# Line-width measuring electron microscope for wafer lines

**Who and why**
- Wafer fabs need to check the width of resist and etched lines between process steps. Optical tools no longer resolve the narrowest lines.
- The product is a scanning electron microscope that takes wafers from cassettes, measures them and returns them, with a place for an operator.

**Measuring**
- Lines from 0.1 to 10 µm, at any site on the wafer
- Image resolution 10 nm or better; width repeatable within 5 nm
- Uncoated resist must not be charged up or damaged
- 20 wafers an hour

**Must fit**
- Wafers 150 mm across, 0.675 mm thick, with a 57.5 mm flat
- Two open 25-slot cassettes, slot pitch 4.76 mm
- Supply 100 V single phase, 25 A; air at 5 bar; dry nitrogen
- Two KF25 lines to the site's roughing pumps
- Clean room at 22 to 24 °C; the floor carries vibration from other machines; no cooling water

**Size and mass**
- Installed floor area at most 2.0 m wide by 2.15 m deep, without cables
- Anything delivered in one piece passes a door 1.4 m wide and 2.0 m high
- At most 1,600 kg in all

**Operator**
- Work surface 750 to 950 mm high; 300 N on its front edge may bend it by less than 5 mm
- Emergency stop at the operator's place and at the loading place, below 1.8 m
- Hands must be safe near moving parts

**Business**
- 100 a year; a premium product, in which performance comes before cost
- We build vacuum instruments, with our own machining and sheet-metal work
- No money for moulds or casting patterns. Our deburring tumbler takes small pieces only, so large panels are finished by hand.

---

## What the brief turns into

- Uncoated resist calls for a beam of about 1 kV. At that energy the source's energy spread matters, and so does a short distance from lens to wafer.
- Reaching every site takes ±75 mm of stage travel. Wafer transfer will ask for more.
- Twenty wafers an hour leaves 180 s for each.
- A cassette's 25 slots span 24 × 4.76 = 114 mm. Between wafers there is 4.76 − 0.675 = 4.1 mm for whatever lifts them.
- The vibrating floor must not reach the column, chamber or wafer.

## Main choices

| Choice | Taken | Rejected, and why |
|---|---|---|
| Cabinet | Display unit and main unit, cabled together | One cabinet about 1.8 × 1.9 m fails the 1.4 m door and puts operator and fans on the column's frame |
| Electron source | Schottky emitter, energy spread about 0.7 eV | A heated filament spreads about 2 eV, so chromatic blur is nearly three times as large |
| Stage motors | Outside, 555 mm from the beam, with sealed push rods | Motors in the chamber bring magnets and heat close to the beam |
| Transfer into vacuum | Folding straight-line linkage | A straight rod of 435 mm stroke would stick out some 340 mm through the front cover |
| Chamber | Milled steel | Aluminium is lighter but does not screen magnetic fields; a casting needs a pattern |

## Holding the wafer 5 mm under the lens

The wafer's top lies at 835.0 mm and the lens pole at 840 mm, so the working distance is 5.0 mm. The holder's raised rim still clears the pole by 3.5 mm.

Three cones on the table enter three radial slots in the holder, which locates it without play. The stage travels ±102 mm, because the holder is handed over 100 mm to the side of the beam and 100 mm in front of it. At full travel the carriage's tongue and the x rod's shoe come within 3 mm of the chamber wall, which fixes the 450 mm cavity.

Each 0.45 N m servo drives a ball screw of 4 mm lead. At 90% efficiency that is 2π × 0.45 × 0.9 / 0.004 = 636 N. Air pushes the 25 mm rod inward with 491 mm² × 0.101 MPa = 50 N, and a brake holds against it. The x rod pushes the table through a small cross guide, so y motion does not bend it.

Air load on the 35 mm lid, taken as a solid, simply supported plate 450 mm across, bends it about 0.02 mm.

## Getting through the lock

A 140 mm crank and an arm of twice that length, its tail guided in a slot, carry the holder 435 mm in a straight line for 107° of crank. An 8 mm lift raises the holder 1.2 mm clear of the cones. Lowered, the arm's spigot is 1 mm below the holder.

Each gate rises clear of its seat, meets a ledge, and is then pressed on by 10° cams, so its seal does not slide. A 210 N cylinder gives 210 / tan 10° = 1,190 N before friction and springs. With vacuum on one side, air adds 247 × 57 mm × 0.101 MPa = 1,400 N, also toward the seat.

The linkage costs volume: the lock holds 33 litres.

## Keeping the emitter clean

The gun is sealed with metal only and baked. A 1.5 mm beam hole, about 0.05 l/s, parts it from the rubber-sealed column. With 10⁻⁶ mbar below and two 20 l/s ion pumps above, the leak adds 0.05 × 10⁻⁶ / 40 = 1.3 × 10⁻⁹ mbar. A valve shuts this hole when the lower column is opened.

All coils lie in air, behind liner, bulkhead, pole holder and welded can. Each lens coil makes 1² × 10 = 10 W, so no water is needed.

## Loading from the cassettes

The robot's fork is 2 mm thick and leaves about 1 mm above and below. Suction of 60 kPa on its ring groove alone (94 mm²) gives 5.7 N on a wafer weighing 0.27 N. Reach is 73 + 295 = 368 mm, the distance to both cassettes; lift is 172 mm. Light curtains remove torque from the robot's drivers and block the air to the gates, wafer pins, centring bell and arm lift.

## A desk with a long opening

The strip in front of the desk's cable opening spans 540 mm. In folded 1.52 mm sheet alone it would sag about 8 mm under 300 N. A welded rim, 9.53 mm thick and 35 mm wide there, brings this to less than 2 mm.

## Materials and processes at 100 a year

Most pieces are cut from stock, and none needs an injection mould or a casting pattern.

| Pieces | Material | Process and what it asks |
|---|---|---|
| Frames | S235 tube | Sawn, drilled, welded, powder coated; vent holes let air out |
| Painted covers | DC01, 1.52 mm | Laser cut, edges broken by hand, folded, powder coated; open corners |
| Polished fronts, desk, hood | Stainless 304 | Laser cut, folded, all but the desk polished; bosses welded behind the fronts take the inner panels' screws |
| Chamber, lock body | S235 | Roughed, stress relieved, finish milled, nickel plated |
| Stage plates, wafer holder, gates, most of the robot | 6061 | Milled or turned |
| Gate seats and carriers | 17-4PH | Milled; hard tracks for rollers |
| Lens bodies | S235 | Turned, nickel plated; centred by spigots |
| Lens poles | Mu-metal | Turned, then annealed, since cutting spoils its permeability |
| Gun parts | 316L | Turned, welded, electropolished |
| Gun insulator, wafer fork | Alumina | Fired, then ground |
| Cassette guides | Acetal | Milled |

Bought: emitter, pumps, gauges, valves, ball guides and screws, motors, cylinders, isolators, monitor, workstation and power supplies.

## Order of assembly

1. Weld and coat the main frame; fit feet, electrics, isolators and load plate.
2. Fit the chamber and build the stage while it is open.
3. Dowel and bolt on the lock; fit gates, linkage, top and pumps.
4. Close the chamber and stack the column from objective to gun.
5. Fit robot, aligner, hood, cassette stages and guards, then tower and covers.
6. Build the display unit from its base up, roll it alongside and cable it.
7. Leak test, bake and calibrate.

## Check against the brief

| Target | Verdict |
|---|---|
| Any site on the wafer | Met: ±102 mm against ±75 mm |
| Lines 0.1 to 10 µm, resolution 10 nm | To be tested |
| Repeatable within 5 nm | Missed: no stage scales, no beam alignment coils. Scales must be fitted; the two scan stages, which are wired separately, must carry the alignment currents too, and the repeatability then be measured |
| Resist unharmed | To be tested; beam 1.3 kV at most |
| 20 wafers an hour | Missed at the planned nitrogen flow: venting 33 l at 20 l/min takes 100 s and pumping to 0.1 mbar at an assumed 5 l/s takes 61 s, leaving 19 s to swap and measure. The hose has a 4 mm bore; the vent valve must pass 60 l/min through it, which takes 33 s and leaves 180 − 33 − 61 = 86 s; pumping, swap and measurement must be timed, and particles counted |
| Wafer and cassettes | Met: 150.8 mm pocket; 172 mm lift for 114 mm of slots |
| 100 V, 25 A | To be tested: 2,100 W is 21 A at unity power factor, and 25 A allows a factor down to 0.84 |
| Air, nitrogen, two KF25 lines, no water | Connections met: one inlet each for air and nitrogen, two KF25 pipes, no water port. Enough air pressure is not shown: see front isolators |
| Clean room at 22 to 24 °C | To be tested: image drift over these 2 °C, and the turbo pumps' temperature at 24 °C, since the main unit has vents but no fan |
| Floor vibration | To be tested: column, chamber and lock stand on four air isolators |
| Floor area | Met: 1.81 × 1.92 m over guards, pipe flanges and screw heads, of 2.0 × 2.15 m allowed |
| Door | Met: main unit 1.20 m wide, display unit 1.80 m high, for a door 1.4 m wide and 2.0 m high |
| Mass 1,600 kg | Met: 1,420 kg estimated (320 + 1,100) |
| Work surface | Height met: 850 mm, within 750 to 950 mm. Sag to be tested: under 2 mm in the front strip, to which the desk's arms and the posts add |
| Emergency stops | Met: tops at 1,131 and 1,638 mm, below 1,800 mm |
| Hands safe | Missed: curtains and cover switches are fitted, but the lowest front beam runs 108 mm above the loader deck, so a hand can pass below it, as it can under the left guard (59 mm) and between top beams and hood (122 mm). A clear cover over front and top, locked until robot and cylinders stand still, must replace the curtains, and a plate close the gap under the guard; the stop button must stay within reach |
| Premium cost | Not costed |

The changes this table calls for are not yet in the model: it still has the light curtains and the 300 kg front isolators, and lacks the stage scales, the locked cover and the plate under the guard.

Weak spots, of which the first three stay open:

- **Front isolators.** About 700 kg floats. The 150 kg lock lies some 470 mm ahead of the beam, so the front pair takes about 82%, or 290 kg each of a rated 300 kg. That takes 4.8 of the supply's 5 bar, before any loss in the regulator. Stronger front isolators must be fitted, chosen once the unit is weighed, left against right as well.
- **Alignment.** The optical microscope sees about 62% of the wafer, the middle included, so marks must lie there; the fabs have yet to be asked whether theirs do.
- **Gate rollers.** They have 0.06 mm of play in their tracks; I estimate that about 4% of gates may rub. Rollers must be matched to their tracks, and each gate's clearance gauged before it is built in.
- **Machining time.** A gate seat takes an estimated 111 minutes, and there are two in each product.
- **Wafer size.** Holder, hatch and aligner take 150 mm wafers only.

design.py (build123d, millimetres) builds the pieces and their assembly, and ends with product, the parts list, where each made piece names the folder of its shop programs. Part 1 of 11:

FILE: design.py
"""Critical dimension SEM for 150 mm wafers: display unit (left) and main unit (right).

A piece that repeats is drawn about its own origin, a single one in the frame of its module
(product, COLUMN, ROBOT, ALIGNER, ...). A row of screws stands once, as a Screws pattern:
the pieces take their holes from it, and the assembly its screws.
"""

import math
from contextlib import contextmanager
from typing import NamedTuple

from build123d import *
from build123d.topology import SkipClean


# ---------------------------------------------------------------- places and patterns

UP, DOWN, LEFT, RIGHT, FRONT, BACK = (0, 0, 1), (0, 0, -1), (-1, 0, 0), (1, 0, 0), (0, -1, 0), (0, 1, 0)
HERE = Location()
CUT = Mode.SUBTRACT


def spot(x, y, z, way=UP):
    """A frame whose z points along way; its x is level, and its y upright where it can be."""
    across = RIGHT if way in (UP, DOWN) else (-way[1], way[0], 0)
    return Location(Plane((x, y, z), x_dir=across, z_dir=way))


def polar(r, angle, z=0):
    return (r * math.cos(math.radians(angle)), r * math.sin(math.radians(angle)), z)


def radial(r, angle, z, rise=0):
    """A port at that radius and bearing, looking outward and up by rise."""
    return spot(*polar(r, angle, z), polar(math.cos(math.radians(rise)), angle, math.sin(math.radians(rise))))


def each(value):
    return value if isinstance(value, (list, tuple)) else [value]


def grid(xs, ys, zs):
    return [(x, y, z) for x in each(xs) for y in each(ys) for z in each(zs)]


def row(middle, pitch, count):
    return [middle + pitch * (k - (count - 1) / 2) for k in range(count)]


def circle(d, count, z, start=0):
    return [polar(d / 2, start + 360 * k / count, z) for k in range(count)]


def rect(u, v, w, h, r=0):
    return [(u - w / 2, v - h / 2, r), (u + w / 2, v - h / 2, r), (u + w / 2, v + h / 2, r), (u - w / 2, v + h / 2, r)]


def spots(points, way=UP):
    return [spot(*p, way) for p in points]


def within(frames, places):
    return [frame * place for frame in each(frames) for place in each(places)]


def point(frame, x=0, y=0, z=0):
    return [round(v, 4) for v in (frame * Pos(x, y, z)).position]


def heading(frame, way=UP):
    return [round(v, 6) for v in (frame * Pos(*way)).position - frame.position]


class Screws(NamedTuple):
    """Like screws; each place lies under a head and looks away from the work."""

    kind: str
    d: float
    length: float
    places: list

    def at(self, frames):
        return self._replace(places=within(frames, self.places))

    def seen_from(self, frames):
        return self.at([frame.inverse() for frame in each(frames)])


def screws(kind, d, length, points, way=UP):
    return Screws(kind, d, length, spots(points, way))


class Header(NamedTuple):
    """A cable's connector on a board, with its nets from pin 1 on."""

    ref: str
    housing: str
    at: tuple
    nets: str


# ---------------------------------------------------------------- standards and stock

STANDARD = {"Cap": "ISO4762", "Pan": "ISO7045", "Button": "ISO7380", "Flat": "ISO10642", "Set": "ISO4026"}
PITCH = {2: 0.4, 2.5: 0.45, 3: 0.5, 4: 0.7, 5: 0.8, 6: 1, 8: 1.25, 10: 1.5, 12: 1.75, 16: 2}
CLEARANCE = {2: 2.4, 2.5: 2.9, 3: 3.4, 4: 4.5, 5: 5.5, 6: 6.6, 8: 9, 10: 11, 12: 13.5}
HEAD = {  # across, high, key
    "Cap": {2: (3.8, 2, 1.5), 3: (5.5, 3, 2.5), 4: (7, 4, 3), 5: (8.5, 5, 4), 6: (10, 6, 5), 8: (13, 8, 6), 12: (18, 12, 10)},
    "Pan": {3: (5.6, 2.4, 3), 4: (8, 3.1, 4.4), 5: (9.5, 3.7, 4.9)},
    "Button": {4: (7.6, 2.2, 2.5), 5: (9.5, 2.75, 3), 6: (10.5, 3.3, 4)},
    "Flat": {2.5: (5.6, 1.55, 1.5), 3: (6.72, 1.86, 2), 4: (8.96, 2.48, 2.5)},
    "Set": {3: (3, 0, 1.5), 4: (4, 0, 2), 5: (5, 0, 2.5)},
}
CF = {  # outside, thick, bolts, thread, bolt circle, recess wall, knife tip, gasket bore
    16: (34, 7.5, 6, 4, 27, 21.4, 18.3, 16),
    40: (70, 12.7, 6, 6, 58.7, 48.3, 41.9, 37),
    100: (152, 20, 16, 8, 130.3, 120.6, 115.3, 101.8),
}
CF_KNIFE, CF_GASKET = 0.65, 2
CF_GAP = CF_GASKET - 2 * CF_KNIFE
KF_WEB = 3.9  # KF25 centring ring
CORD, GROOVE_W, GROOVE_D = 3, 3.9, 2.3  # static seals
ROD_D, ROD_CORD, GLAND_D = 12, 2.5, 3.2  # sliding seals
FINE_CORD, FINE_GROOVE_W, FINE_GROOVE_D = 1.5, 2, 1.15  # seals inside the column
HV_JACK_D, HV_JACK_L, HV_PLUG_L, LINK_PLUG_L = 16, 12, 33, 81  # screw-locked high-voltage connectors
WAFER_D, WAFER_T, WAFER_FLAT = 150, 0.675, 57.5
RACK_U, RACK_HOLES, RACK_PANEL, RACK_OPEN = 44.45, 465, 482.6, 450  # 19 inch rack

# Screws in vacuum are vented and silver plated; those of drives and robot are set with thread locker
# Shelves, rack rails and light panels are tapped in their sheet, 2.7 turns or more, in place of press nuts
BEARING_GRIP, GRIP = 0.02, 0.03  # interference of outer rings, and of pins in reamed holes
SKIN, SHEET, RAIL_SHEET, STOUT, TRAY_SHEET = 1.52, 1.9, 2.28, 3.04, 4.76
BEAM, TUBE, BAR = 50.8, 31.75, 19.05
TUBE_WALL, TUBE_CORNER = 4, 0.5  # M5 and M6 are tapped through both walls
HALF = TUBE / 2
WELD_VENT = 65  # from a tube's end to the hole that lets its air out
INSET = 36  # from a cover's face to the middle of the tube behind it
BOSS_L = INSET - HALF - SKIN
STUD_L = 8  # bosses behind the mirror fronts
LIP = 15
PLINTH = 100

# ---------------------------------------------------------------- display unit

CON_W, CON_D, CON_H = 600, 830, 1800
CON_MID = CON_W / 2
CON_X = (INSET, CON_W - INSET)
CON_Y = (INSET, CON_D - SKIN - HALF)
CON_TOP = CON_H - SKIN - HALF
CON_FOLD, CON_CORNER = 46, 10
BASE_T, BASE_NOSE = 12.7, 130
BASE_Z = PLINTH - BASE_T
WHEEL_D, TRAIL, CASTER_SWIVEL = 62, 22, -75
CASTERS = spots(grid(row(CON_MID, 470, 2), (-106, 760), BASE_Z))
AXLE = spot(0, -TRAIL, WHEEL_D / 2 - BASE_Z, RIGHT)
WHEELS = within(CASTERS, Rot(0, 0, CASTER_SWIVEL) * AXLE)
CON_FEET = spots(grid(row(CON_MID, 400, 2), 60, 0))  # screwed down, they keep it from rolling

SHELF_Z = (916, 1140, 1561)  # workstation, monitor, drives
SHELF_SCREWS = screws("Pan", 4, 8, grid((CON_X[0] + 8, CON_X[1] - 8), 380, SHEET))
SHELVES = spots(grid(0, 0, SHELF_Z))
ROOF_SCREWS = screws("Button", 4, 8, grid((CON_X[0] + 8, CON_X[1] - 8), (120, 660), CON_H))
SIDE_TOP_SCREWS = screws("Button", 4, 8, grid((CON_X[0] - 8, CON_X[1] + 8), 120, CON_H))
SIDE_BACK_SCREWS = screws("Button", 4, 8, grid((CON_X[0] - 8, CON_X[1] + 8), CON_D, (150, 1740)), BACK)
SIDE_PEGS = screws("Cap", 4, 16, grid(row(CON_MID, 552, 2), 120, PLINTH))  # a side's lower front corner is hung over the head
CON_BACK_SCREWS = screws("Button", 4, 8, grid((CON_X[0] + 8, CON_X[1] - 8), CON_D, (360, 1050, 1740)), BACK)
UPPER_SCREWS = [screws("Button", 4, 8, grid(x, INSET, (1140, 1730)), way) for x, way in ((0, LEFT), (CON_W, RIGHT))]
LOWER_SCREWS = screws("Button", 4, 8, grid(CON_X, 0, (114, 700)), FRONT)

UPPER_Z = 858
SCREEN = (CON_MID, 1344, 415, 312)  # middle x and z, wide, high
KEY_SLOT_W, KEY_SLOT_Z = 490, 915
SLOT_PLATE_SCREWS = screws("Pan", 4, 8, grid(CON_X, BOSS_L, 896), FRONT)
DRIVE_DOOR = (187, 1671.5, 250, 177)
DRIVE_WINDOW = (232, 1709, 97, 47)
SWITCH_OPENING = (488, 1644, 180, 128)
DOOR_T, DOOR_GAP, DOOR_DEPTH, DOOR_SWING = 1.21, 2.4, 8, 110
PANEL_Y = SKIN + STUD_L
DOOR_KNOB = spot(13, 0, 4, FRONT)  # from the middle of the opening's left edge
DOOR_KNOB_SCREW = screws("Pan", 3, 6, [(0, 0, -DOOR_T)], DOWN).at(DOOR_KNOB)
CATCH_SCREWS = screws("Pan", 4, 8, grid(-11, PANEL_Y + SKIN, (-39, -15)), BACK)
SWITCH_SCREWS = screws("Pan", 4, 8, grid((406, 566), PANEL_Y + SKIN, (1570, 1718)), BACK)
SURROUND_SCREWS = screws("Pan", 4, 8, grid(row(CON_MID, 460, 2), PANEL_Y + SKIN, row(SCREEN[1], 280, 2)), BACK)
WHITE_KEYS = spots(grid(row(464, 26.5, 4), PANEL_Y, 1634), FRONT)
GREEN_KEYS = spots(grid(row(464, 26.5, 4), PANEL_Y, 1602), FRONT)
ALARM_LAMP = spot(503.5, PANEL_Y, 1685, FRONT)
CON_STOP = spot(537, PANEL_Y, 1618, FRONT)
STOP_STROKE = 4
KEY_BACK, STOP_BACK, METER_BACK = spots(grid(0, 0, (-24, -42, -25)), DOWN)  # where their terminals are

DESK_Z, DESK_D, DESK_EDGE, DESK_RIM_T = 850, 500, 12, 9.53
DESK_HATCH = (96, -280, 160, 150)
DESK_SLOT = (CON_MID, -421, 536, 72)
APRON_Z, APRON_Y, APRON_TOP = 725, -385, 837.5
APRON_FLOOR = APRON_Z + SHEET
DESK_ARM_X = 11
KNOB_OUTLET = spot(0, -237, 770, LEFT)
DESK_BOLTS = screws("Cap", 6, 40, grid(CON_X, INSET - HALF - STOUT, row(785, 36, 3)), FRONT)
APRON_SCREWS = screws("Button", 4, 8, grid((30, CON_W - 30), (-340, -50), APRON_Z), DOWN)
DRIVE_W, DRIVE_H, DRIVE_D, DRIVE_RISE = 101.6, 25.4, 146, 51  # 3.5 inch bay
DRIVES = [Pos(335, APRON_Y + 3, APRON_FLOOR), Pos(125, 62, SHELF_Z[2] + SHEET)]
DRIVE_SCREWS = screws("Pan", 3, 6, grid((-47, 47), (31, 101), DRIVE_RISE - SKIN), DOWN)
DRIVE_FEET = screws("Pan", 4, 6, grid((-62.5, 62.5), 70, SKIN))
DRAWER_Z, DRAWER_W, DRAWER_D, DRAWER_H = 737, 128, 150, 46
DRAWER = Pos(484, APRON_Y, DRAWER_Z)
DRAWER_OUT = 100
DRAWER_STOP = screws("Pan", 3, 6, [(0, DRAWER_OUT + SHEET + HEAD["Pan"][3][0] / 2, 0)], DOWN)
RUNNERS = [DRAWER * Pos(0, 75, 0) * Rot(0, 0, turn) * Pos(DRAWER_W / 2, 0, 0) for turn in (0, 180)]
RUNNER_SCREWS = screws("Button", 4, 8, grid(4, (-50, 50), APRON_Z - DRAWER_Z), DOWN)
PULL_SCREWS = screws("Pan", 3, 6, grid((-35, 35), SKIN, 30), BACK)

RACK_Z, RACK_Y = 425, (75, CON_Y[1] - 39)
RACK_X = row(CON_MID, RACK_HOLES, 2)
RACK_RAILS = [Pos(x, y, RACK_Z) * Rot(*turn) for x, y, turn in (
    (CON_X[0] + HALF, CON_Y[0], (0, 0, 0)), (CON_X[1] - HALF, CON_Y[0], (0, 180, 0)),
    (CON_X[0] + HALF, CON_Y[1], (180, 0, 0)), (CON_X[1] - HALF, CON_Y[1], (0, 0, 180)))]
CAGE = Pos(CON_MID, RACK_Y[0], RACK_Z + 3 * RACK_U)
CAGE_W, CAGE_H, CAGE_D, CAGE_BAR = 432, 265, 235, 12.7
CARD_H, CARD_D, BOARD_T, CARD_PITCH = 233.35, 220, 1.6, 71.12  # 6U Eurocard, 14 HP
CARD_OFFSET = 30  # from a card to the screws of its panel
CARD_FRONT, CARD_PLUG_Y, CARD_PLUG_RISE = 2, 1.5 * RACK_U, BOARD_T / 2 + 3  # two DIN 41612 plugs
LENS_COIL_OHMS = 10
BACKPLANE_PLUGS = {
    "power": Header("J13", "terminal", (44, -70), "+15V GND"),
    "scan": Header("J14", "XH8", (-168, -70), "X1OUT X1RET Y1OUT Y1RET X2OUT X2RET Y2OUT Y2RET"),
    "lenses": Header("J15", "XH8", (-26, -70), "OBJ_FEED OBJ_RET SXOUT SXRET CON_FEED CON_RET SYOUT SYRET"),
    "video": Header("J16", "XH8", (116, -70), "SE_VIDEO GND SE_FEED SE_GAIN OM_VIDEO GND OM_FEED OM_GAIN"),
    "host": Header("J17", "2x13", (-176, 0), "D0 D1 D2 D3 D4 D5 D6 D7 GND A0 A1 A2 GND NSEL GND NRD GND NSCK GND NMOSI GND RUN START FLAG5 FLAG6 GND"),
}
CARD_X = row(-CARD_OFFSET, CARD_PITCH, 6)
CARD, BACKPLANE = spot(-BOARD_T / 2, 0, 0, RIGHT), spot(0, CAGE_D + BOARD_T, 0, FRONT)
CARDS = spots(grid(CARD_X, 0, 0))
CAGE_BAR_Y, CAGE_BAR_Z = (CAGE_BAR / 2, CAGE_D - CAGE_BAR / 2), 126
CAGE_BARS = spots(grid(0, CAGE_BAR_Y, (-CAGE_BAR_Z, CAGE_BAR_Z)))
CAGE_SIDES = [HERE, Rot(0, 180, 0)]
CAGE_BAR_SCREWS = screws("Button", 4, 8, grid(CAGE_W / 2 + SHEET, CAGE_BAR_Y, (-CAGE_BAR_Z, CAGE_BAR_Z)), RIGHT)
CAGE_SCREWS = screws("Pan", 5, 12, grid(row(0, RACK_HOLES, 2), -SHEET, row(0, 4 * RACK_U, 2)), FRONT)
CARD_GUIDES = within(CARDS, [Pos(0, CAGE_D / 2, 0) * Rot(turn, 0, 0) * Pos(0, 0, CAGE_BAR / 2 - CAGE_BAR_Z) for turn in (0, 180)])
GUIDE_PEG_X = 9
CARD_SCREWS = screws("Pan", 3, 4, grid(BOARD_T / 2, 9, (-95, 95)), RIGHT)
CARD_PANEL_SCREWS = screws("Pan", 3, 6, grid(CARD_OFFSET, -SKIN, (-CAGE_BAR_Z, CAGE_BAR_Z)), FRONT)
BACKPLANE_SCREWS = screws("Pan", 3, 6, grid([x + CARD_OFFSET for x in CARD_X[:3:2] + CARD_X[-1:]], CAGE_D + BOARD_T, (-CAGE_BAR_Z, CAGE_BAR_Z)), BACK)
FAN_TRAY_Z = RACK_Z - 62
FAN_TRAY_SCREWS = screws("Pan", 5, 12, grid(RACK_X, RACK_Y[0] - SHEET, RACK_Z - RACK_U), FRONT)
TRAY_FANS = spots(grid(row(CON_MID, 200, 2), 195, FAN_TRAY_Z + SHEET))
BACK_FANS = spots(grid(row(CON_MID, 240, 2), CON_D - SKIN, 1670), FRONT)
FAN_SCREWS = screws("Pan", 3, 30, [(-52.5, -52.5, 25), (52.5, 52.5, 25)])  # 120 mm fan
SOCKET_PANEL_Y, SOCKET_PANEL_Z = RACK_Y[1] + STOUT, RACK_Z - 5 * RACK_U
SOCKET_PANEL_SCREWS = screws("Pan", 5, 12, grid(RACK_X, SOCKET_PANEL_Y, row(SOCKET_PANEL_Z, 2 * RACK_U, 2)), BACK)
CON_SOCKETS = dict(zip(("gun", "scan", "lenses", "video", "power", "control", "inlet"), spots(grid(row(CON_MID, 60, 7), SOCKET_PANEL_Y, SOCKET_PANEL_Z + 100), BACK)))

UNITS = {  # bought boxes with a foot at each side: wide, deep, high
    "Workstation": (420, 440, 110), "Transformer": (170, 150, 170), "Dc supply": (65, 200, 98),
    "Mains filter": (55, 100, 45), "Hv module": (130, 220, 110), "Turbo controller": (210, 300, 130), "Ion pump supply": (300, 330, 175),
    "Valve manifold": (150, 70, 60), "Air regulator": (50, 50, 140), "Motor driver": (70, 130, 95), "Outlet box": (200, 60, 60),
    "Curtain relay": (70, 38, 95), "Vacuum ejector": (70, 30, 50),
}
UNIT_FOOT = 2.5
UNIT_SCREWS = {name: screws("Pan", 4, 8, grid(row(0, w + 20, 2), row(0, d - 30, 2) if h > 150 else 0, UNIT_FOOT)) for name, (w, d, h) in UNITS.items()}
MONITOR = Pos(CON_MID, 290, SHELF_Z[1] + SHEET)
MONITOR_SCREWS = screws("Pan", 5, 12, grid((-150, 150), (-170, 120), -SHEET), DOWN)
WORKSTATION = Pos(CON_MID, 320, SHELF_Z[0] + SHEET)
TRANSFORMER = Pos(CON_MID, 270, PLINTH)
POWER_Z = PLINTH + 18
POWER_TRAY_SCREWS = screws("Pan", 4, 8, grid((150, 450), (368, 762), PLINTH + SHEET))
SUPPLIES = spots(grid(row(CON_MID - 10, 106, 3), 495, POWER_Z))
MAINS_FILTER = Pos(532, 600, PLINTH)
DIN_RAIL, DIN_RAIL_L = Pos(CON_MID, 685, POWER_Z), 364
DIN_DEVICES = {  # wide, deep, high, poles, where on the rail
    "Breaker": (36, 84, 76, 2, [151.5]), "Contactor": (45, 78, 92, 4, [110.5]), "Control fuse": (12, 72, 60, 2, [81.5]), "Safety relay": (22.5, 96, 110, 4, [63.75]),
    "Terminal block": (111, 56, 48, 18, [-3.5, -115]),
}
DIN_SHOULDER, DIN_TERMINAL_ROWS = 0.65, 0.75  # shares of height and depth
DIN_SCREWS = screws("Pan", 4, 8, grid(row(0, DIN_RAIL_L - 14, 2), 0, 1))
EARTH_BAR, EARTH_BAR_T = spot(430, RACK_Y[1], 360, FRONT), 7.94
EARTH_SCREWS = screws("Pan", 4, 12, grid((-60, 60), 0, EARTH_BAR_T))
EARTH_TERMINALS = screws("Pan", 4, 6, grid(row(0, 30, 3), 0, EARTH_BAR_T))
LADDERS = [spot(CON_X[0] + HALF + STOUT, 737, 0, RIGHT), spot(CON_X[1] - HALF - STOUT, 737, 0, LEFT)]
LANE_PITCH, RUNGS = 16, row(1045, 200, 7)
LADDER_EARTH = screws("Pan", 4, 8, [(-10, 360, 0)])
HV_BOX = Pos(325, 62, SHELF_Z[2] + SHEET)
HV_W, HV_D, HV_H = 220, 330, 170
HV_BOX_SCREWS = screws("Pan", 4, 8, grid(0, 45, SHEET))
HV_LID_SCREWS = screws("Pan", 4, 8, grid(row(0, HV_W + 24, 2), HV_D / 2, SKIN))
HV_MODULE, HV_PORT_RISE = Pos(0, 180, SHEET), 13
HV_MODULE_SCREWS = UNIT_SCREWS["Hv module"].at(HV_MODULE)
HV_METER = spot(-58, 0, 148, FRONT)

# ---------------------------------------------------------------- main unit: frame and covers

MAIN_L, MAIN_R, MAIN_F, MAIN_B = 605, 1775, -535, 1085
NOSE_L, NOSE_F = 1090, -805
RIM_Z, RIM_W, HEM_Z, RIGHT_SEAM = 890, 52, 104, -478
XL, XR, XN, XT = MAIN_L + INSET, MAIN_R - INSET, NOSE_L + INSET, 1303  # tube lines: left, right, nose, tower
YF, YB, YN, YR, YD = MAIN_F + INSET, MAIN_B - INSET, NOSE_F + INSET, -171, 156  # front, back, nose, robot, back deck
BEAM_Z, RAIL_Z = PLINTH - BEAM / 2, RIM_Z - SKIN - HALF
MAIN_FEET = grid(XL + 55.4, (YF + 55.4, YB - 55.4), 0) + grid(XR - 55.4, (YN + 55.4, YB - 55.4), 0) + grid((XL + 55.4, XR - 55.4), 115.4, 0)
PAD_W, PAD_T = 60, 19.05
PAD_Z = BEAM_Z - PAD_T / 2

TOWER_L, TOWER_R, TOWER_F, TOWER_Z, TOWER_H = 618, 1352, 20, 915, 1630
TOWER_X, TOWER_Y = (TOWER_L + INSET, TOWER_R - INSET), (TOWER_F + INSET, 520, YB)
TOWER_FOLD, TOWER_CORNER = 52, 20
TOWER_TOP = TOWER_H - SKIN - HALF
TOWER_SIDES = [Pos(x, 0, (TOWER_Z + TOWER_H) / 2) * Rot(0, turn, 0) for x, turn in ((TOWER_L, 0), (TOWER_R, 180))]
SOLE_T = 6.35
SOLE_Z = RAIL_Z + HALF
SOLES = spots(grid((XL, XT), 0, SOLE_Z))
SOLE_SCREWS = screws("Cap", 6, 40, grid(0, (170, 960), SOLE_T))
OVAL_W, OVAL_H = 138, 76
VACUUM_DOOR = (912, 1486, 322, 136)
VACUUM_WINDOW = (917, 1486, 290, 113)
VACUUM_PANEL_Y = TOWER_F + BOSS_L
TOWER_BAR_Z, SIDE_BAR_Z = (994, 1310, 1575), 980
COVER_BRACKETS = [[Pos(x, y, SIDE_BAR_Z + BAR / 2) * Rot(0, 0, turn) for y in (185, 405)] for x, turn in zip(TOWER_X, (0, 180))]  # x looks inward
COVER_BRACKET_X, COVER_LUG_Z = -19, 32
COVER_BRACKET_SCREWS = screws("Pan", 4, 6, grid(BAR / 2 + SHEET, (-15, 15), -BAR / 2), RIGHT)
THUMB_SCREW = screws("Cap", 4, 8, [(COVER_BRACKET_X + SHEET, 0, COVER_LUG_Z)], RIGHT)
FRONT_STOP = Pos(818, TOWER_Y[0] - HALF, TOWER_BAR_Z[0])
FRONT_STOP_SCREWS = screws("Pan", 4, 6, grid((-18, 18), -SKIN, 0), FRONT)
COVER_SWITCHES = [spot(TOWER_X[side], y, z, way) * Pos(0, 0, HALF)  # in the posts, one behind each panel
                  for side, y, z, way in ((0, YB, 1560, LEFT), (1, YB, 1560, RIGHT), (1, YB, 1440, BACK), (1, TOWER_Y[0], 1440, FRONT))]
COVER_SWITCH_L, COVER_SWITCH_SEATS = 38, [Pos(-seat.position.X, -seat.position.Y, -SOLE_Z - SOLE_T) * seat * Pos(0, 0, HALF) for seat in COVER_SWITCHES]
TOWER_EARTH = screws("Pan", 4, 6, [(700, TOWER_Y[0] - HALF + BAR / 2, TOWER_BAR_Z[0] + BAR / 2)])
VACUUM_PANEL_SCREWS = screws("Pan", 4, 8, grid((790, 1190), VACUUM_PANEL_Y, TOWER_BAR_Z[1:]), FRONT)
VACUUM_METERS = spots(grid(955, VACUUM_PANEL_Y, row(1486, 38, 3)), FRONT)
VACUUM_KEYS = spots(grid(800, VACUUM_PANEL_Y, (1502, 1530)) + grid(1030, VACUUM_PANEL_Y, row(1486, 38, 3)), FRONT)
VACUUM_BOARD = spot(1080, VACUUM_PANEL_Y, 1375, BACK) * Rot(0, 0, 180)
BOARD_POSTS, BOARD_RISE = grid((-94, 94), (-30, 30), 0) + [(20, -27, 0), (20, 22, 0)], 12
VACUUM_PLUGS = {
    "feed": Header("J1", "XH8", (-64, -40), "VIN GND BUS_A BUS_B HV_ON ION AIR GND"),
    "valves": Header("J2", "PH10", (28, -40), "VALVE1 VALVE2 VALVE3 VALVE4 VALVE5 VALVE6 VALVE7 VALVE8 VALVE9 +24V"),
    "gauge": Header("J3", "PH8", (-68, 40), "+24V GND CHAMBER +24V GND ROUGHED GUN GND"),
    "lock": Header("J4", "XH14", (-20, -40), "+24V GND LOCK VENT WAFER INNER OUTER +24V GND PINS BELL ARM GND GND"),
    "keys": Header("J5", "PH12", (20, 40), "KEY1 KEY2 KEY3 KEY4 KEY5 GND LIGHT1 LIGHT2 LIGHT3 LIGHT4 LIGHT5 +24V"),
    "meters": Header("J6", "PH9", (-36, 40), "+5V GND CHAMBER +5V GND LOCK +5V GND ION"),
    "loader": Header("J7", "PHD20", (84, 0), "LAMP1 LAMP2 LAMP3 LAMP4 LAMP5 LAMP6 LAMP7 LAMP8 +24V +24V +24V GND GND GND CASSA CASSB EDGE CURTAIN1 CURTAIN2 GND"),
}
VACUUM_BOARD_SCREWS = screws("Pan", 3, 6, [(x, y, BOARD_RISE + BOARD_T) for x, y, _ in BOARD_POSTS])
TOWER_ROOF_SCREWS = screws("Button", 4, 8, grid(TOWER_X, (130, 980), TOWER_H))
BACK_DECK_SCREWS = screws("Button", 4, 8, grid((1400, 1680), (YD, YB), RIM_Z))
COVER_SCREWS = {name: screws("Button", 4, 8, points, way) for name, points, way in (
    ("Left front cover", grid(MAIN_L, (YF, -20), (130, 790)), LEFT),
    ("Left back cover", grid(MAIN_L, (60, YB), (130, 790)), LEFT),
    ("Front cover", grid((700, 1052), MAIN_F, (130, 690)), FRONT),
    ("Nose side cover", grid(NOSE_L, (YN, -570), (130, 690)), LEFT),
    ("Nose front cover", grid((XN, 1690), NOSE_F, (130, 690)), FRONT),
    ("Right front cover", grid(MAIN_R, (YN, YF), (130, 690)), RIGHT),
    ("Right back cover", grid(MAIN_R, (YR, YB), (130, 790)), RIGHT),
    ("Back cover", grid((XL, XR), MAIN_B, (130, 790)), BACK),
)}
TOWER_FRONT_SCREWS = [screws("Button", 4, 8, grid(x, TOWER_Y[0], (1040, 1505)), way) for x, way in ((TOWER_L, LEFT), (TOWER_R, RIGHT))]
TOWER_SIDE_SCREWS = [screws("Button", 4, 8, grid(x, TOWER_Y[1:], (1040, 1505)), way) for x, way in ((TOWER_L, LEFT), (TOWER_R, RIGHT))]
TOWER_BACK_SCREWS = screws("Button", 4, 8, grid(TOWER_X, MAIN_B, (1040, 1505)), BACK)

TRAY_Z = PLINTH + TRAY_SHEET  # pump electrics and air
MANIFOLD, EJECTOR = Pos(1020, -335, TRAY_Z), Pos(1060, -435, TRAY_Z)
VALVE_PORTS = spots(grid(row(0, 16, 9), (-14, 14), UNITS["Valve manifold"][2]))
TRAY_SCREWS = screws("Button", 4, 8, grid((1030, 1500), (570, YB), TRAY_Z) + grid(980, (YF, YR), TRAY_Z))
TRAY_UNITS = {"Turbo controller": within(spots(grid((902, 1152), 790, TRAY_Z)), Rot(0, 0, 180)), "Ion pump supply": [Pos(1497, 760, TRAY_Z) * Rot(0, 0, 180)],
              "Valve manifold": [MANIFOLD], "Vacuum ejector": [EJECTOR], "Air regulator": [Pos(1120, 985, TRAY_Z)], "Outlet box": [Pos(1497, 985, TRAY_Z)]}
OUTLETS = spots(grid(row(0, 40, 5), 0, UNITS["Outlet box"][2] - 2))  # feed, earth, three loads
ION_OUTLETS = spots(grid((40, 0, -40), UNITS["Ion pump supply"][1] / 2 - 2 + HV_JACK_L, UNITS["Ion pump supply"][2] / 2), BACK)
FRAME_EARTH = screws("Pan", 4, 8, [(XT + HALF, YB, 300)], RIGHT)
DRIVER_PLATE_Y = YF - HALF - SHEET
DRIVER_PLATE_SCREWS = screws("Button", 4, 8, grid((XN, XR), DRIVER_PLATE_Y, (330, 510)), FRONT)
DRIVERS = spots(grid(row(1433, 130, 4), DRIVER_PLATE_Y, 420), FRONT)
CURTAIN_RELAY = spot(1163, DRIVER_PLATE_Y, 420, FRONT) * Rot(0, 0, 90)
PLATE_TIES = spots(grid((1303, 1433), DRIVER_PLATE_Y + SHEET, 500), BACK)
SERVICE_Y = YB + HALF + STOUT
SERVICE_SCREWS = screws("Pan", 4, 8, grid((XL, XT), SERVICE_Y, (440, 560)), BACK)
MAIN_SOCKETS = dict(zip(("lenses", "scan", "video", "control", "gun", "power"), spots(grid(row(1150, 55, 4), SERVICE_Y, 525) + grid(row(1150, 165, 2), SERVICE_Y, 470), BACK)))
GAS_UNIONS = spots(grid(row(1150, 55, 2), SERVICE_Y, 470), BACK)

# ---------------------------------------------------------------- chamber and stage

AXIS_X, AXIS_Y = 985, 250
COLUMN = Pos(AXIS_X, AXIS_Y, 0)
BED_Z, BED_T = 690, 50.8
ISOLATOR_X, ISOLATOR_Y, ISOLATOR_H, CAP_T = row(AXIS_X, 480, 2), (60, 570), 90, 9.53
ISOLATOR_Z = BED_Z - BED_T - ISOLATOR_H
ISOLATORS = spots(grid(ISOLATOR_X, ISOLATOR_Y, ISOLATOR_Z))
ISOLATOR_PORTS = [radial(62, bearing, 30) for bearing in (90, 270)]
ISOLATOR_SCREWS = screws("Cap", 6, 25, [(-46, -46, 6), (46, 46, 6)])
BED_BOLTS = screws("Cap", 12, 50, [(0, 0, ISOLATOR_H + 35)])
CHAMBER, CAVITY = 255, 225  # half widths
FLOOR_Z, CEILING_Z, WALL_Z, LID_Z = 730, 845, 862, 880
CHAMBER_BOLTS = screws("Cap", 12, 50, grid((-180, 180), (-100, 180), BED_Z - BED_T + 20), DOWN)
LID_SCREWS = screws("Cap", 8, 25, grid((-244, 244), (-215, 70, 215), LID_Z - 9) + grid(-90, (-244, 244), LID_Z - 9) + [(90, 244, LID_Z - 9)])
LID_SEAL = [(x, y, 26) for x, y in ((-231, -231), (231, -231), (231, 231), (-231, 231))]
LID_EYES = screws("Cap", 12, 18, [(-190, 190, LID_Z), (190, -190, LID_Z)])  # for eye bolts
TURBO_SCREWS = screws("Cap", 8, 25, circle(145, 8, 12, 22.5))  # ISO-F100
FORELINE_DROP, FORELINE_OUT, VALVE_L, BELLOWS_L = 190, 90, 100, 80
FORELINE_D, FORELINE_WALL = 28.575, 1.6

STAGE_TRAVEL, SCREW_LEAD = 102, 4
GUIDE_L, GUIDE_H = 340, 16  # size 15 miniature ball guide
GUIDE_SCREWS = screws("Cap", 3, 12, grid(0, row(0, 120, 3), 5))  # every third hole of the 40 pitch, the rest undrawn
BLOCK_SCREWS = screws("Cap", 3, 12, grid((-12.5, 12.5), (-10, 10), GUIDE_H + 8))
CARRIAGE_Z = FLOOR_Z + GUIDE_H
CARRIAGE_TOP = CARRIAGE_Z + 18
TABLE_Z = CARRIAGE_TOP + GUIDE_H
TABLE_TOP = TABLE_Z + 15
Y_GUIDES = spots(grid((-130, 130), 0, FLOOR_Z))
X_GUIDES = [Pos(0, y, CARRIAGE_TOP) * Rot(0, 0, 90) for y in (-65, 65)]
STAGE_BLOCKS = spots(grid(0, (-45, 45), 0))
HOLDER_Z, HOLDER_T, HOLDER_D, WAFER_POCKET, LEAD_IN = 825, 10, 170, 0.7, 1.5
REST_R, REST_SLOT, KEY_R, KEY_D = 70, 6, 30, 6  # three cones in three radial slots place the holder without play; a stud keys it on the exchange arm
RESTS = [Rot(0, 0, bearing) * Pos(REST_R, 0, TABLE_TOP) for bearing in (90, 210, 330)]
WING_X, WING_Z, ROD_END = 79, TABLE_Z + 7, 120
ROD_TIP = ROD_END - CHAMBER
ROD_STUD = screws("Cap", 10, 12, [(0, 0, ROD_TIP)])
CROSS_GUIDE, CROSS_RAIL_L, CROSS_GUIDE_H = Pos(92, 0, WING_Z), 235, 10  # size 9: the x rod drives the table through it, wherever the carriage stands
CROSS_RAIL_SCREWS = screws("Cap", 3, 12, grid(0, row(0, 60, 4), 3))  # every third hole of the 20 pitch, the rest undrawn
SHOE_SCREWS = screws("Cap", 3, 25, grid((-7.5, 7.5), (-5, 5), CROSS_GUIDE_H + 22))
Y_DRIVE, X_DRIVE = radial(CHAMBER, 90, CARRIAGE_Z + 9), radial(CHAMBER, 0, 809)
PUSH_ROD_D, SEAL_FLANGE_T = 25, 25
YOKE_Z, YOKE_T = SEAL_FLANGE_T + STAGE_TRAVEL, 16
END_Z, END_T = 255, 45
DRIVE_POSTS = spots(grid((-42, 42), 0, 0))
SEAL_FLANGE_SCREWS = screws("Cap", 6, 25, grid((-24, 24), (-20, 20), SEAL_FLANGE_T - 10))
END_SCREWS = screws("Cap", 6, 40, grid((-42, 42), 0, END_Z + 28))
NUT_SCREWS = screws("Cap", 4, 16, grid(0, (-17.5, 17.5), 6))
STAGE_NUT, STAGE_MOTOR = Pos(0, 0, YOKE_Z + YOKE_T), Pos(0, 0, END_Z + END_T)
KEEPER_SCREWS = screws("Pan", 4, 6, grid((-14.3, 14.3), 0, END_Z + 9))  # their heads hold the bearing's outer ring
HOME_SWITCH, HOME_SWITCH_L, HOME_THREAD_L = Pos(40, 18, END_Z + END_T), 54, 16
MOTOR_SCREWS = screws("Cap", 4, 16, grid((-23.57, 23.57), (-23.57, 23.57), 5))  # NEMA 23

PORT_SCREWS = screws("Cap", 5, 20, grid((-24, 24), 0, 8))  # two-bolt port of cylinders, gauges and valves
GLASS_SEAT = Pos(0, 0, -6)
VIEWPORT_SCREWS = screws("Cap", 4, 16, circle(72, 4, 4, 45))
CHAMBER_VIEWPORT, CHAMBER_GAUGE = Pos(-27, -167, LID_Z), Pos(-112, -123, LID_Z) * Rot(0, 0, -30)
MICROSCOPE = Pos(150, -35, LID_Z) * Rot(0, 0, 90)
PRISM, PRISM_SHIFT, PRISM_T = MICROSCOPE * Pos(0, 0, CEILING_Z - LID_Z), 64, 13  # brings its view to the side of the lens, within the stage's reach of the wafer's middle
PRISM_PLAN = rect(0, PRISM_SHIFT / 2 - 12, 16, PRISM_SHIFT + 40, 8)
PRISM_SCREWS = screws("Cap", 3, 12, grid(0, (-24, -14), 8), DOWN)
FEEDTHROUGH = Pos(-205, -135, LID_Z) * Rot(0, 0, 90)
SHIELD = Pos(-212, -135, LID_Z)
SHIELD_SCREWS = screws("Pan", 4, 8, grid(0, (-66, 66), SKIN))

# ---------------------------------------------------------------- load lock

LOCK_L, LOCK_R, LOCK_F, LOCK_B, LOCK_CHAMFER = 682, 1225, -441, AXIS_Y - CHAMBER, 44
LOCK_FLOOR, LOCK_Z, LOCK_TOP, LOCK_WALL = 710, 885, 904, 20
LOCK_BACK = LOCK_B - LOCK_WALL
LOCK_PLAN = [(LOCK_L, LOCK_F), (LOCK_R - LOCK_CHAMFER, LOCK_F), (LOCK_R, LOCK_F + LOCK_CHAMFER), (LOCK_R, LOCK_B), (LOCK_L, LOCK_B)]
LOCK_ROOM = [(706, -417, 14), (1178, -417, 14), (1178, -118, 12), (1210, -118, 14), (1210, LOCK_BACK, 13), (706, LOCK_BACK, 14)]
LOCK_X, LOCK_Y = 1085, -285  # the wafer's middle
LOCK = Pos(LOCK_X, LOCK_Y, 0)
LOCK_BOLTS = screws("Cap", 8, 40, grid((770, 880), LOCK_BACK, 830) + grid((770, 845, 920, 1190), LOCK_BACK, LOCK_FLOOR + 8), FRONT)  # beside the gate's way
LOCK_TOP_SCREWS = screws("Cap", 6, 25, grid((700, 925, 1150), LOCK_F + 8, LOCK_TOP - 8) + grid((700, 860, 1060), LOCK_B - 7, LOCK_TOP - 8)
                         + [(LOCK_L + 8, -220, LOCK_TOP - 8), (1214, -132, LOCK_TOP - 8)])
LOCK_DOWELS, DOWEL_D, DOWEL_L, DOWEL_OUT = spots(grid((825, 1130), LOCK_B, 760), FRONT), 10, 24, 7
DOWEL_SLOT = rect(0, 0, DOWEL_D + 2, DOWEL_D + 0.04, DOWEL_D / 2 + 0.02)  # the first dowel places the lock; the second, in this slot, only levels it
LOCK_EYES = screws("Cap", 8, 10, grid((740, 1150), (-385, -75), LOCK_FLOOR))  # for eye bolts
SLIT_W, SLIT_H, SEAT_T = 237, 47, 5  # slit 200: 236 x 46 clear of the round corners
OUTER_WALL = 1196
GATES = {"inner gate": Pos(LOCK_X - 30, LOCK_BACK, 821), "outer gate": Pos(OUTER_WALL, LOCK_Y, 843) * Rot(0, 0, 90)}
GATE_WALL = spot(0, 0, 0, FRONT)
CHAMBER_MOUTH = COLUMN.inverse() * GATES["inner gate"] * Pos(0, LOCK_WALL, 0) * GATE_WALL
MOUTH_SEAL = [(x, y, 12) for x, y in ((-305, -116), (150, -116), (150, 35), (-305, 35))]  # round the bolts; a slit seal inside it parts their holes from the chamber
GATE_GAP = 0.2  # only its seal touches the seat
GATE_SEAL = spot(0, -SEAT_T - GATE_GAP, 0, BACK)
SEAT_END, GATE_END, RIB_END, GATE_HALF, GATE_T, GATE_ROD_Y = 141, 127, 115, 34, 6, -20
CARRIER_Y, CARRIER_Z, CARRIER_BAR_TOP = row(GATE_ROD_Y, 14, 2), -39, -25
CAM_SLOPE, CAM_RUN, ROLLER_D = 10, 10, 8  # a gate rises 1.7 clear of its seat, meets a ledge, and is then cammed straight onto it
CAMS = [Pos(0, GATE_ROD_Y, z) * Rot(CAM_SLOPE, 0, 0) for z in row(0, 36, 2)]
CAM_ROLLERS = [spot(way[0] * RIB_END, *point(cam)[1:], way) for way in (LEFT, RIGHT) for cam in CAMS]
TRACK_ROLLERS = [spot(way[0] * GATE_END, GATE_ROD_Y, z, way) for way in (LEFT, RIGHT) for z in (-31, 37)]
GATE_SPRINGS, SPRING_D, SPRING_WIRE, SPRING_L, SPRING_FREE = spots(grid((-60, 60), GATE_ROD_Y, CARRIER_BAR_TOP - 4)), 7, 0.7, 30, 55
SEAT_BACK, SEAT_Z, LEDGE_T = -28, (-78, 41), 7.5
GATE_WAY = rect(0, GATE_HALF - 70, 2 * GATE_END + 1, 140, 4)  # its top is the ledge that stops the gate
TRACK_END, TRACK_W = GATE_END + 6.3, ROLLER_D + 0.06
CAM_SLOT = rect(0, (CAM_RUN - 1.5) / 2, TRACK_W, TRACK_W + CAM_RUN + 1.5, TRACK_W / 2)
SEAT_SCREWS = screws("Cap", 4, 40, grid((-137, 137), SEAT_BACK, (-25, 25)), FRONT)
STROKE, ROD_OUT, GATE_STROKE = 75, 97, 70  # a gate is shut before its piston is home
GATE_ROD_OUT = ROD_OUT - STROKE + GATE_STROKE
GATE_CYLINDER = spot(0, GATE_ROD_Y, CARRIER_Z - GATE_ROD_OUT, DOWN)
LEDGE_Z = (GATES["outer gate"] * GATE_CYLINDER).position.Z
GATE_BAY = [(LOCK_F - 20, LEDGE_Z + LOCK_WALL), (-140, LEDGE_Z + LOCK_WALL, 8), (-140, LOCK_Z + 20), (LOCK_F - 20, LOCK_Z + 20)]  # the outer gate runs here
CYLINDER_BAY = rect(LOCK_Y, LEDGE_Z - 20, 90, 40, 8)
PIN_CYLINDER = spot(LOCK_X, LOCK_Y, BED_Z, DOWN)
SPIDER_Z = BED_Z + ROD_OUT - STROKE
LIFT_PINS, LIFT_PIN_L = circle(110, 3, 0, 45), 65
SPIDER_SET_SCREW = Screws("Set", 4, 6, [radial(10, 225, 4)])
TURBO_VALVE, TURBO_VALVE_T, TURBO_VALVE_DRIVE = spot(850, -290, BED_Z, DOWN), 35, Pos(-140, 0, 0)  # shut while the lock is vented and roughed
TURBO_VALVE_AIR = within(TURBO_VALVE_DRIVE, spots(grid(0, 37, (55, 90)), BACK))
LOCK_TURBO, CHAMBER_TURBO = TURBO_VALVE * Pos(0, 0, TURBO_VALVE_T), spot(AXIS_X, AXIS_Y, BED_Z, DOWN)
LOCK_TURBO_SCREWS = TURBO_SCREWS._replace(length=TURBO_SCREWS.length + TURBO_VALVE_T)
TURBO_OUTLET = spot(0, -FORELINE_OUT, FORELINE_DROP, FRONT) * Rot(0, 0, 180)
TURBO_SOCKET, FORELINE_AIR, VENT_INLET = spot(76, 0, 200, RIGHT), spot(-35, 75, VALVE_L / 2, LEFT), spot(0, -27, 26, FRONT)
FORELINE_EXITS = [spot(t.position.X, SERVICE_Y, t.position.Z - FORELINE_DROP, BACK) for t in (LOCK_TURBO, CHAMBER_TURBO)]
ROUGHING_VALVE, FORELINE_VALVE = LOCK_TURBO * TURBO_OUTLET * Pos(0, 0, KF_WEB) * Rot(0, 0, 180), CHAMBER_TURBO * TURBO_OUTLET * Pos(0, 0, KF_WEB)
ROUGHING_STUB, FORELINE_BORE = 100, 22
ROUGHING_END = spot(0, -ROUGHING_STUB, VALVE_L / 2, FRONT)
ROUGHING_PORT = spot(*point(ROUGHING_VALVE * ROUGHING_END)[:2], BED_Z, DOWN)
ROUGHING_NECK = BED_Z - BELLOWS_L - point(ROUGHING_VALVE * ROUGHING_END)[2]
PIPE_CLAMP_SCREWS = screws("Pan", 4, 12, grid((-27, 27), -14, 0))
VENT_VALVE, LOCK_GAUGE = spot(760, -170, BED_Z, DOWN), spot(990, -370, BED_Z, DOWN)

CRANK_Y, CRANK_L, CRANK_Z, ARM_Z, ARM_LIFT, SHAFT_D = -110, 140, 803, 813, 8, 20  # Scott Russell straight-line linkage
CRANK_T, CRANK_BORE, ARM_T = 9, 16, 8
EXCHANGE = 100  # the stage takes the holder this far right of and before the beam
CRANK_IN = math.degrees(math.asin((CRANK_Y - LOCK_Y) / (2 * CRANK_L)))
CRANK_OUT = math.degrees(math.asin((AXIS_Y - EXCHANGE - CRANK_Y) / (2 * CRANK_L)))
PIVOT = Pos(LOCK_X, CRANK_Y, 0)
CRANK = PIVOT * Rot(0, 0, 180 + CRANK_IN)
ELBOW = CRANK * Pos(CRANK_L, 0, 0) * Rot(0, 0, 180 - 2 * CRANK_IN)
TAIL = ELBOW * Pos(-CRANK_L, 0, 0)
TRACK_Z, TRACK_T = 780, 9.53
TRACK_POSTS = grid((-305, -75), 0, LOCK_FLOOR)
TRACK_SCREWS = screws("Cap", 6, 80, [(x, y, TRACK_Z + 2.5) for x, y, _ in TRACK_POSTS])
ARM_BUSH, ARM_CYLINDER = spot(0, 0, BED_Z, DOWN), spot(-75, 0, BED_Z, DOWN)
LIFT_PLATE_Z, LIFT_PLATE_T = 590, 9.53
LONG_CASE, BELL_CASE, ARM_CASE = (32, 100), (36, 88), (32, BED_Z - LIFT_PLATE_Z - LIFT_PLATE_T - ARM_LIFT)  # side, length
ARM_MOTOR = spot(0, 0, LIFT_PLATE_Z, DOWN)
CRANK_SET_SCREW = screws("Set", 4, 6, [(-13, 0, CRANK_Z + 4.5)], LEFT)
SHAFT_SET_SCREW = screws("Set", 4, 6, [(0, -9.5, LIFT_PLATE_Z + 19)], FRONT)
HATCH_D, HATCH_T, HATCH_BORE, BELL_Z, BELL_STROKE = 240, 18, 170, 900, 20
HATCH_CLAMPS = [LOCK * Rot(0, 0, a) * Pos(HATCH_D / 2 + 8, 0, LOCK_TOP) for a in (100, 222)]
HATCH_SCREW = screws("Cap", 5, 25, [(0, 0, 12)])
BELL_CYLINDER, BELL_STUD = Pos(0, 0, LOCK_TOP + HATCH_T), 16
BRIDGE_X = 1160
BRIDGE_SCREWS = screws("Pan", 4, 8, grid(BRIDGE_X + 16, (-412, -165), LOCK_TOP + STOUT))
BRIDGE_SENSOR = spot(BRIDGE_X + STOUT, -200, 968, RIGHT)
SENSOR_SCREWS = screws("Cap", 3, 12, grid((-12, 12), 0, 8))
SENSOR_LEAD, GAUGE_SOCKET = spot(17, 0, 6, RIGHT), spot(-17, 0, 48, LEFT)
LOCK_VIEWPORT = Pos(918, -221, LOCK_TOP)

# ---------------------------------------------------------------- column

BASE_R, COLUMN_R, GUN_R, NOSE_R, COIL_R = 112, 68.5, 56, 80, 68
CONE_Z, TUBE_Z, VALVE_Z, ANODE_Z, GUN_Z, GUN_TOP = 949, 989, 1155, 1207, 1246, 1420
POLE_Z, NOSE_Z, YOKE_SEAT, SCAN_Z, WEB_Z, CONDENSER_Z = 840, 850, 895, 1015, 1070, 1108
SCAN_BORE_R, LENS_BORE_R = 30, 45
SPIGOT_L, SPIGOT_PLAY = 3, 0.02  # spigots centre lenses, anode section and gun on each other
BULKHEAD_Z, BULKHEAD_TOP = 935, 945  # all coils lie in air: behind the bulkhead and the liner, the pole holder and the coil can
LINER_D, LINER_Z, LINER_TOP = 12, 905, WEB_Z + 8  # its foot screens the beam from the scintillator
LINER_SEALS = spots(grid(0, 0, (BULKHEAD_Z + 5, WEB_Z + 4)))
COIL_CAN_Z, COIL_CAN_TOP, COIL_CAN_T, CORE_R, LEAD_TUBE_D = NOSE_Z + 5, YOKE_SEAT - 10, 1.52, 25, 6

POLE_ROOM, POLE_SUNK = 0.15, 0.1  # the holder stands clear of the valve section, and the poles lie under its faces
POLE_D, POLE_GAP, POLE_NOSE, POLE_TOP = 20, 4, 3, VALVE_Z - SPIGOT_L - POLE_ROOM  # condenser
POLE_SEAL_FACES = [spot(0, 0, CONDENSER_Z, DOWN), Pos(0, 0, POLE_TOP + POLE_ROOM)]  # the upper groove is shallower by the room, so both rings are squeezed alike
FORMER_W, STIGMATOR_Z, STIGMATOR_L = 24, 954, 16
INSULATOR_D, INSULATOR_L, COLLAR_L = 44, 100, 8  # the length is over both collars
ALIGN_REACH, ALIGN_GLAND, ALIGN_WALL, PUSHER_D, PUSHER_CAP_T = 37.5, 10, 24, 12, 1.5
LEAD_BEARING, HEADER_D = 315, 14
COIL_HEADER = radial(COLUMN_R - 2, LEAD_BEARING, 1050)
LEAD_WAYS = [Pos(*polar(r, LEAD_BEARING)) for r in (37, 22)]  # to the objective and the condenser coil
SCAN_COILS = [radial(FORMER_W / 2, a, z) for a in (0, 90, 180, 270) for z in row(SCAN_Z, 56, 2)]
STIGMATOR_COILS = [radial(FORMER_W / 2, 45 * k, STIGMATOR_Z) for k in range(8)]
JOINT_SEAL, BASE_SEAL, TURBO_SEAL, HATCH_SEAL, PORT_SEAL, GLASS_SEAL, POLE_SEAL, VALVE_SEAL = 99, 185, 113, 185, 35, 51, 28, 7.5  # mean diameters
BASE_SCREWS = screws("Cap", 6, 80, circle(200, 8, CONE_Z - 1, 22.5))
POLE_SCREWS = screws("Flat", 4, 10, circle(148, 3, CEILING_Z), DOWN)
TUBE_SCREWS = screws("Cap", 5, 20, circle(120, 4, TUBE_Z + 8))
VALVE_SEAT_Z, NICHE_R = VALVE_Z + 16, 53
VALVE_SECTION_SCREWS = screws("Cap", 5, 25, circle(120, 4, VALVE_SEAT_Z, 45))
TUBE_NICHE, TUBE_NICHES = rect(0, 17, 30, 34, 4), [radial(NICHE_R, bearing, TUBE_Z + 8) for bearing in row(135, 90, 4)]
VALVE_NICHE, VALVE_NICHES = rect(0, 12, 22, 24, 3), [radial(NICHE_R, bearing, VALVE_SEAT_Z) for bearing in row(180, 90, 4)]
ANODE_SCREWS = screws("Cap", 5, 40, circle(122, 8, GUN_Z - 6, 11.25))
GUN_SCREWS = screws("Cap", 5, 20, [at for k, at in enumerate(circle(124, 16, GUN_Z + 12)) if k not in (0, 6)])  # none under the two low nipples
CF_SCREWS = {size: screws("Cap", CF[size][3], length, circle(CF[size][4], CF[size][2], CF_GAP + CF[size][1]))
             for size, length in ((16, 16), (40, 25), (100, 40))}
NIPPLE_SEAT, PUMP_PORT_R, BAKE_PORT_R, BAKE_LEG, BAKE_BEARING = 51, 94, 110, 45, 135
PUMP_PORTS = [radial(PUMP_PORT_R, a, z) for a, z in ((90, 1090), (0, 1282), (90, 1345))]
ION_SOCKET = spot(0, 45, 33, BACK)
BAKE_PITCH, BAKE_STUB, BAKE_BELLOWS_D, BAKE_TUBE, BAKE_BORE = 61, 20, 17, 16, 13
BAKE_BELLOWS_L = BAKE_PITCH - 2 * BAKE_STUB
BAKE_Z = row(1287, BAKE_PITCH, 3)
BAKE_PORTS = [radial(BAKE_PORT_R, BAKE_BEARING, z) for z in BAKE_Z]
BAKE_LINE = Pos(*polar(BAKE_PORT_R + CF_GAP + BAKE_LEG, BAKE_BEARING))
BAKE_STEM = Pos(0, 0, CF_GAP + BAKE_LEG) * Rot(0, 180 - BAKE_BEARING, 0)
BAKE_FOOT = BAKE_LINE * Pos(0, 0, LID_Z) * Rot(0, 0, 45)
BAKE_PIPE_D, BAKE_PIPE_WALL, BAKE_PIPE_TOP = 17.462, 1.6, BAKE_Z[0] - BAKE_STUB - BAKE_BELLOWS_L
BAKE_BAND_Z = 1382
BAKE_BAND_LEAD = radial(GUN_R + 14, 20, BAKE_BAND_Z)
GUN_HEAD = Pos(0, 0, GUN_TOP + CF_GAP + CF[100][1])
EMITTER = Pos(0, 0, GUN_TOP + CF_GAP + 1.2 - INSULATOR_L)
COLLARS = [spot(0, 0, COLLAR_L, DOWN), spot(0, 0, INSULATOR_L - COLLAR_L)]
EXTRACTOR_SCREW = screws("Set", 3, 3, [(25, 0, 4)], RIGHT)
EMITTER_PINS, EMITTER_PIN_D, EMITTER_PIN_Z = spots(circle(8, 3, 0)), 2, (-16, 6)  # heater, heater, suppressor
EMITTER_DISC_T, CONTACT_R = 6, 11
GUN_PLUG_SCREWS = screws("Cap", 5, 20, circle(92, 2, 8, 45))
ANODE_ALIGNERS, LENS_ALIGNERS = ([radial(COLUMN_R, a, z) for a in row(202.5, 90, 4)] for z in (1226, 1146))
HEATER = radial(COLUMN_R - 2, 0, 1192)
APERTURE_Z, APERTURE_R, APERTURE_TRAVEL = 1090, 56, 3
APERTURE = radial(APERTURE_R, 270, APERTURE_Z)
APERTURE_BODY_L, APERTURE_BLOCK_END = 78, 130
APERTURE_SCREWS = screws("Cap", 4, 80, circle(58, 6, APERTURE_BODY_L - 4, 30))
APERTURE_BLOCK_SCREWS = screws("Cap", 3, 25, grid((-14, 14), (-13, 13), APERTURE_BODY_L + 20))
STRIP_SCREW, STRIP_SHOULDER = screws("Cap", 2, 4, [(0, 0.3, -42)], BACK), -36
KNOB_KEEPER = screws("Cap", 3, 12, [(0, 18.2, APERTURE_BLOCK_END - 6)], BACK)  # its head seats, and its tip stands free in the knob's groove
APERTURE_HEATER, APERTURE_HEATER_L = spot(34, 0, 26, RIGHT), 24
APERTURE_SHOULDER, TRIM_Z = APERTURE_BLOCK_END - 12 - APERTURE_TRAVEL, 98
TRIM, TRIM_ROOM, PIVOT_LAND = 1, 2.8, 3  # the knobs swing the rod 1 each way about a land at its seal, and the strip 0.6
TRIM_KNOBS = [spot(side * 22, 0, TRIM_Z, way) for side, way in ((-1, LEFT), (1, RIGHT))]
GUN_VALVE_R, GUN_VALVE_Z, GUN_VALVE_STROKE = 64, 1183, 22
GUN_VALVE = radial(GUN_VALVE_R, 180, GUN_VALVE_Z)
GUN_VALVE_SCREWS = screws("Cap", 4, 16, grid((-16.5, 16.5), 0, 6))
STEM_TIP, VALVE_SEAT_D, VALVE_SLOPE = -50, 12, 30
VALVE_FACE = Pos(0, 0, -GUN_VALVE_R) * Rot(-90 - VALVE_SLOPE, 0, 0)
STEM_FACE = Pos(0, 0, GUN_VALVE_STROKE) * VALVE_FACE
BONNET_END, STEM_END, GUN_CYLINDER_Z, GUN_CYLINDER_L = 91, 128, 131, 52
GUN_AIR_PORTS = spots(grid(10, 48, (10, 42)), BACK)
TIE_SCREWS = screws("Cap", 4, 80, grid(0, (-19, 19), GUN_CYLINDER_Z + 33))
DETECTOR = radial(86, 232, 971, 45)
DETECTOR_SCREWS = screws("Cap", 4, 16, grid((-25, 25), 0, 8))
CAN_TOP, CAN_T = 190, 3
SCINTILLATOR_Z, GUIDE_TOP, DETECTOR_BORE, DETECTOR_PILOT, DETECTOR_PILOT_L = -70, 60, 20, 24, 6  # 4 of vacuum all round the 10 kV
DETECTOR_PLATE_Z, DETECTOR_PLATE_TOP, DETECTOR_PLATE_W, DETECTOR_PLATE_R = 88, 92, 58, 37.5
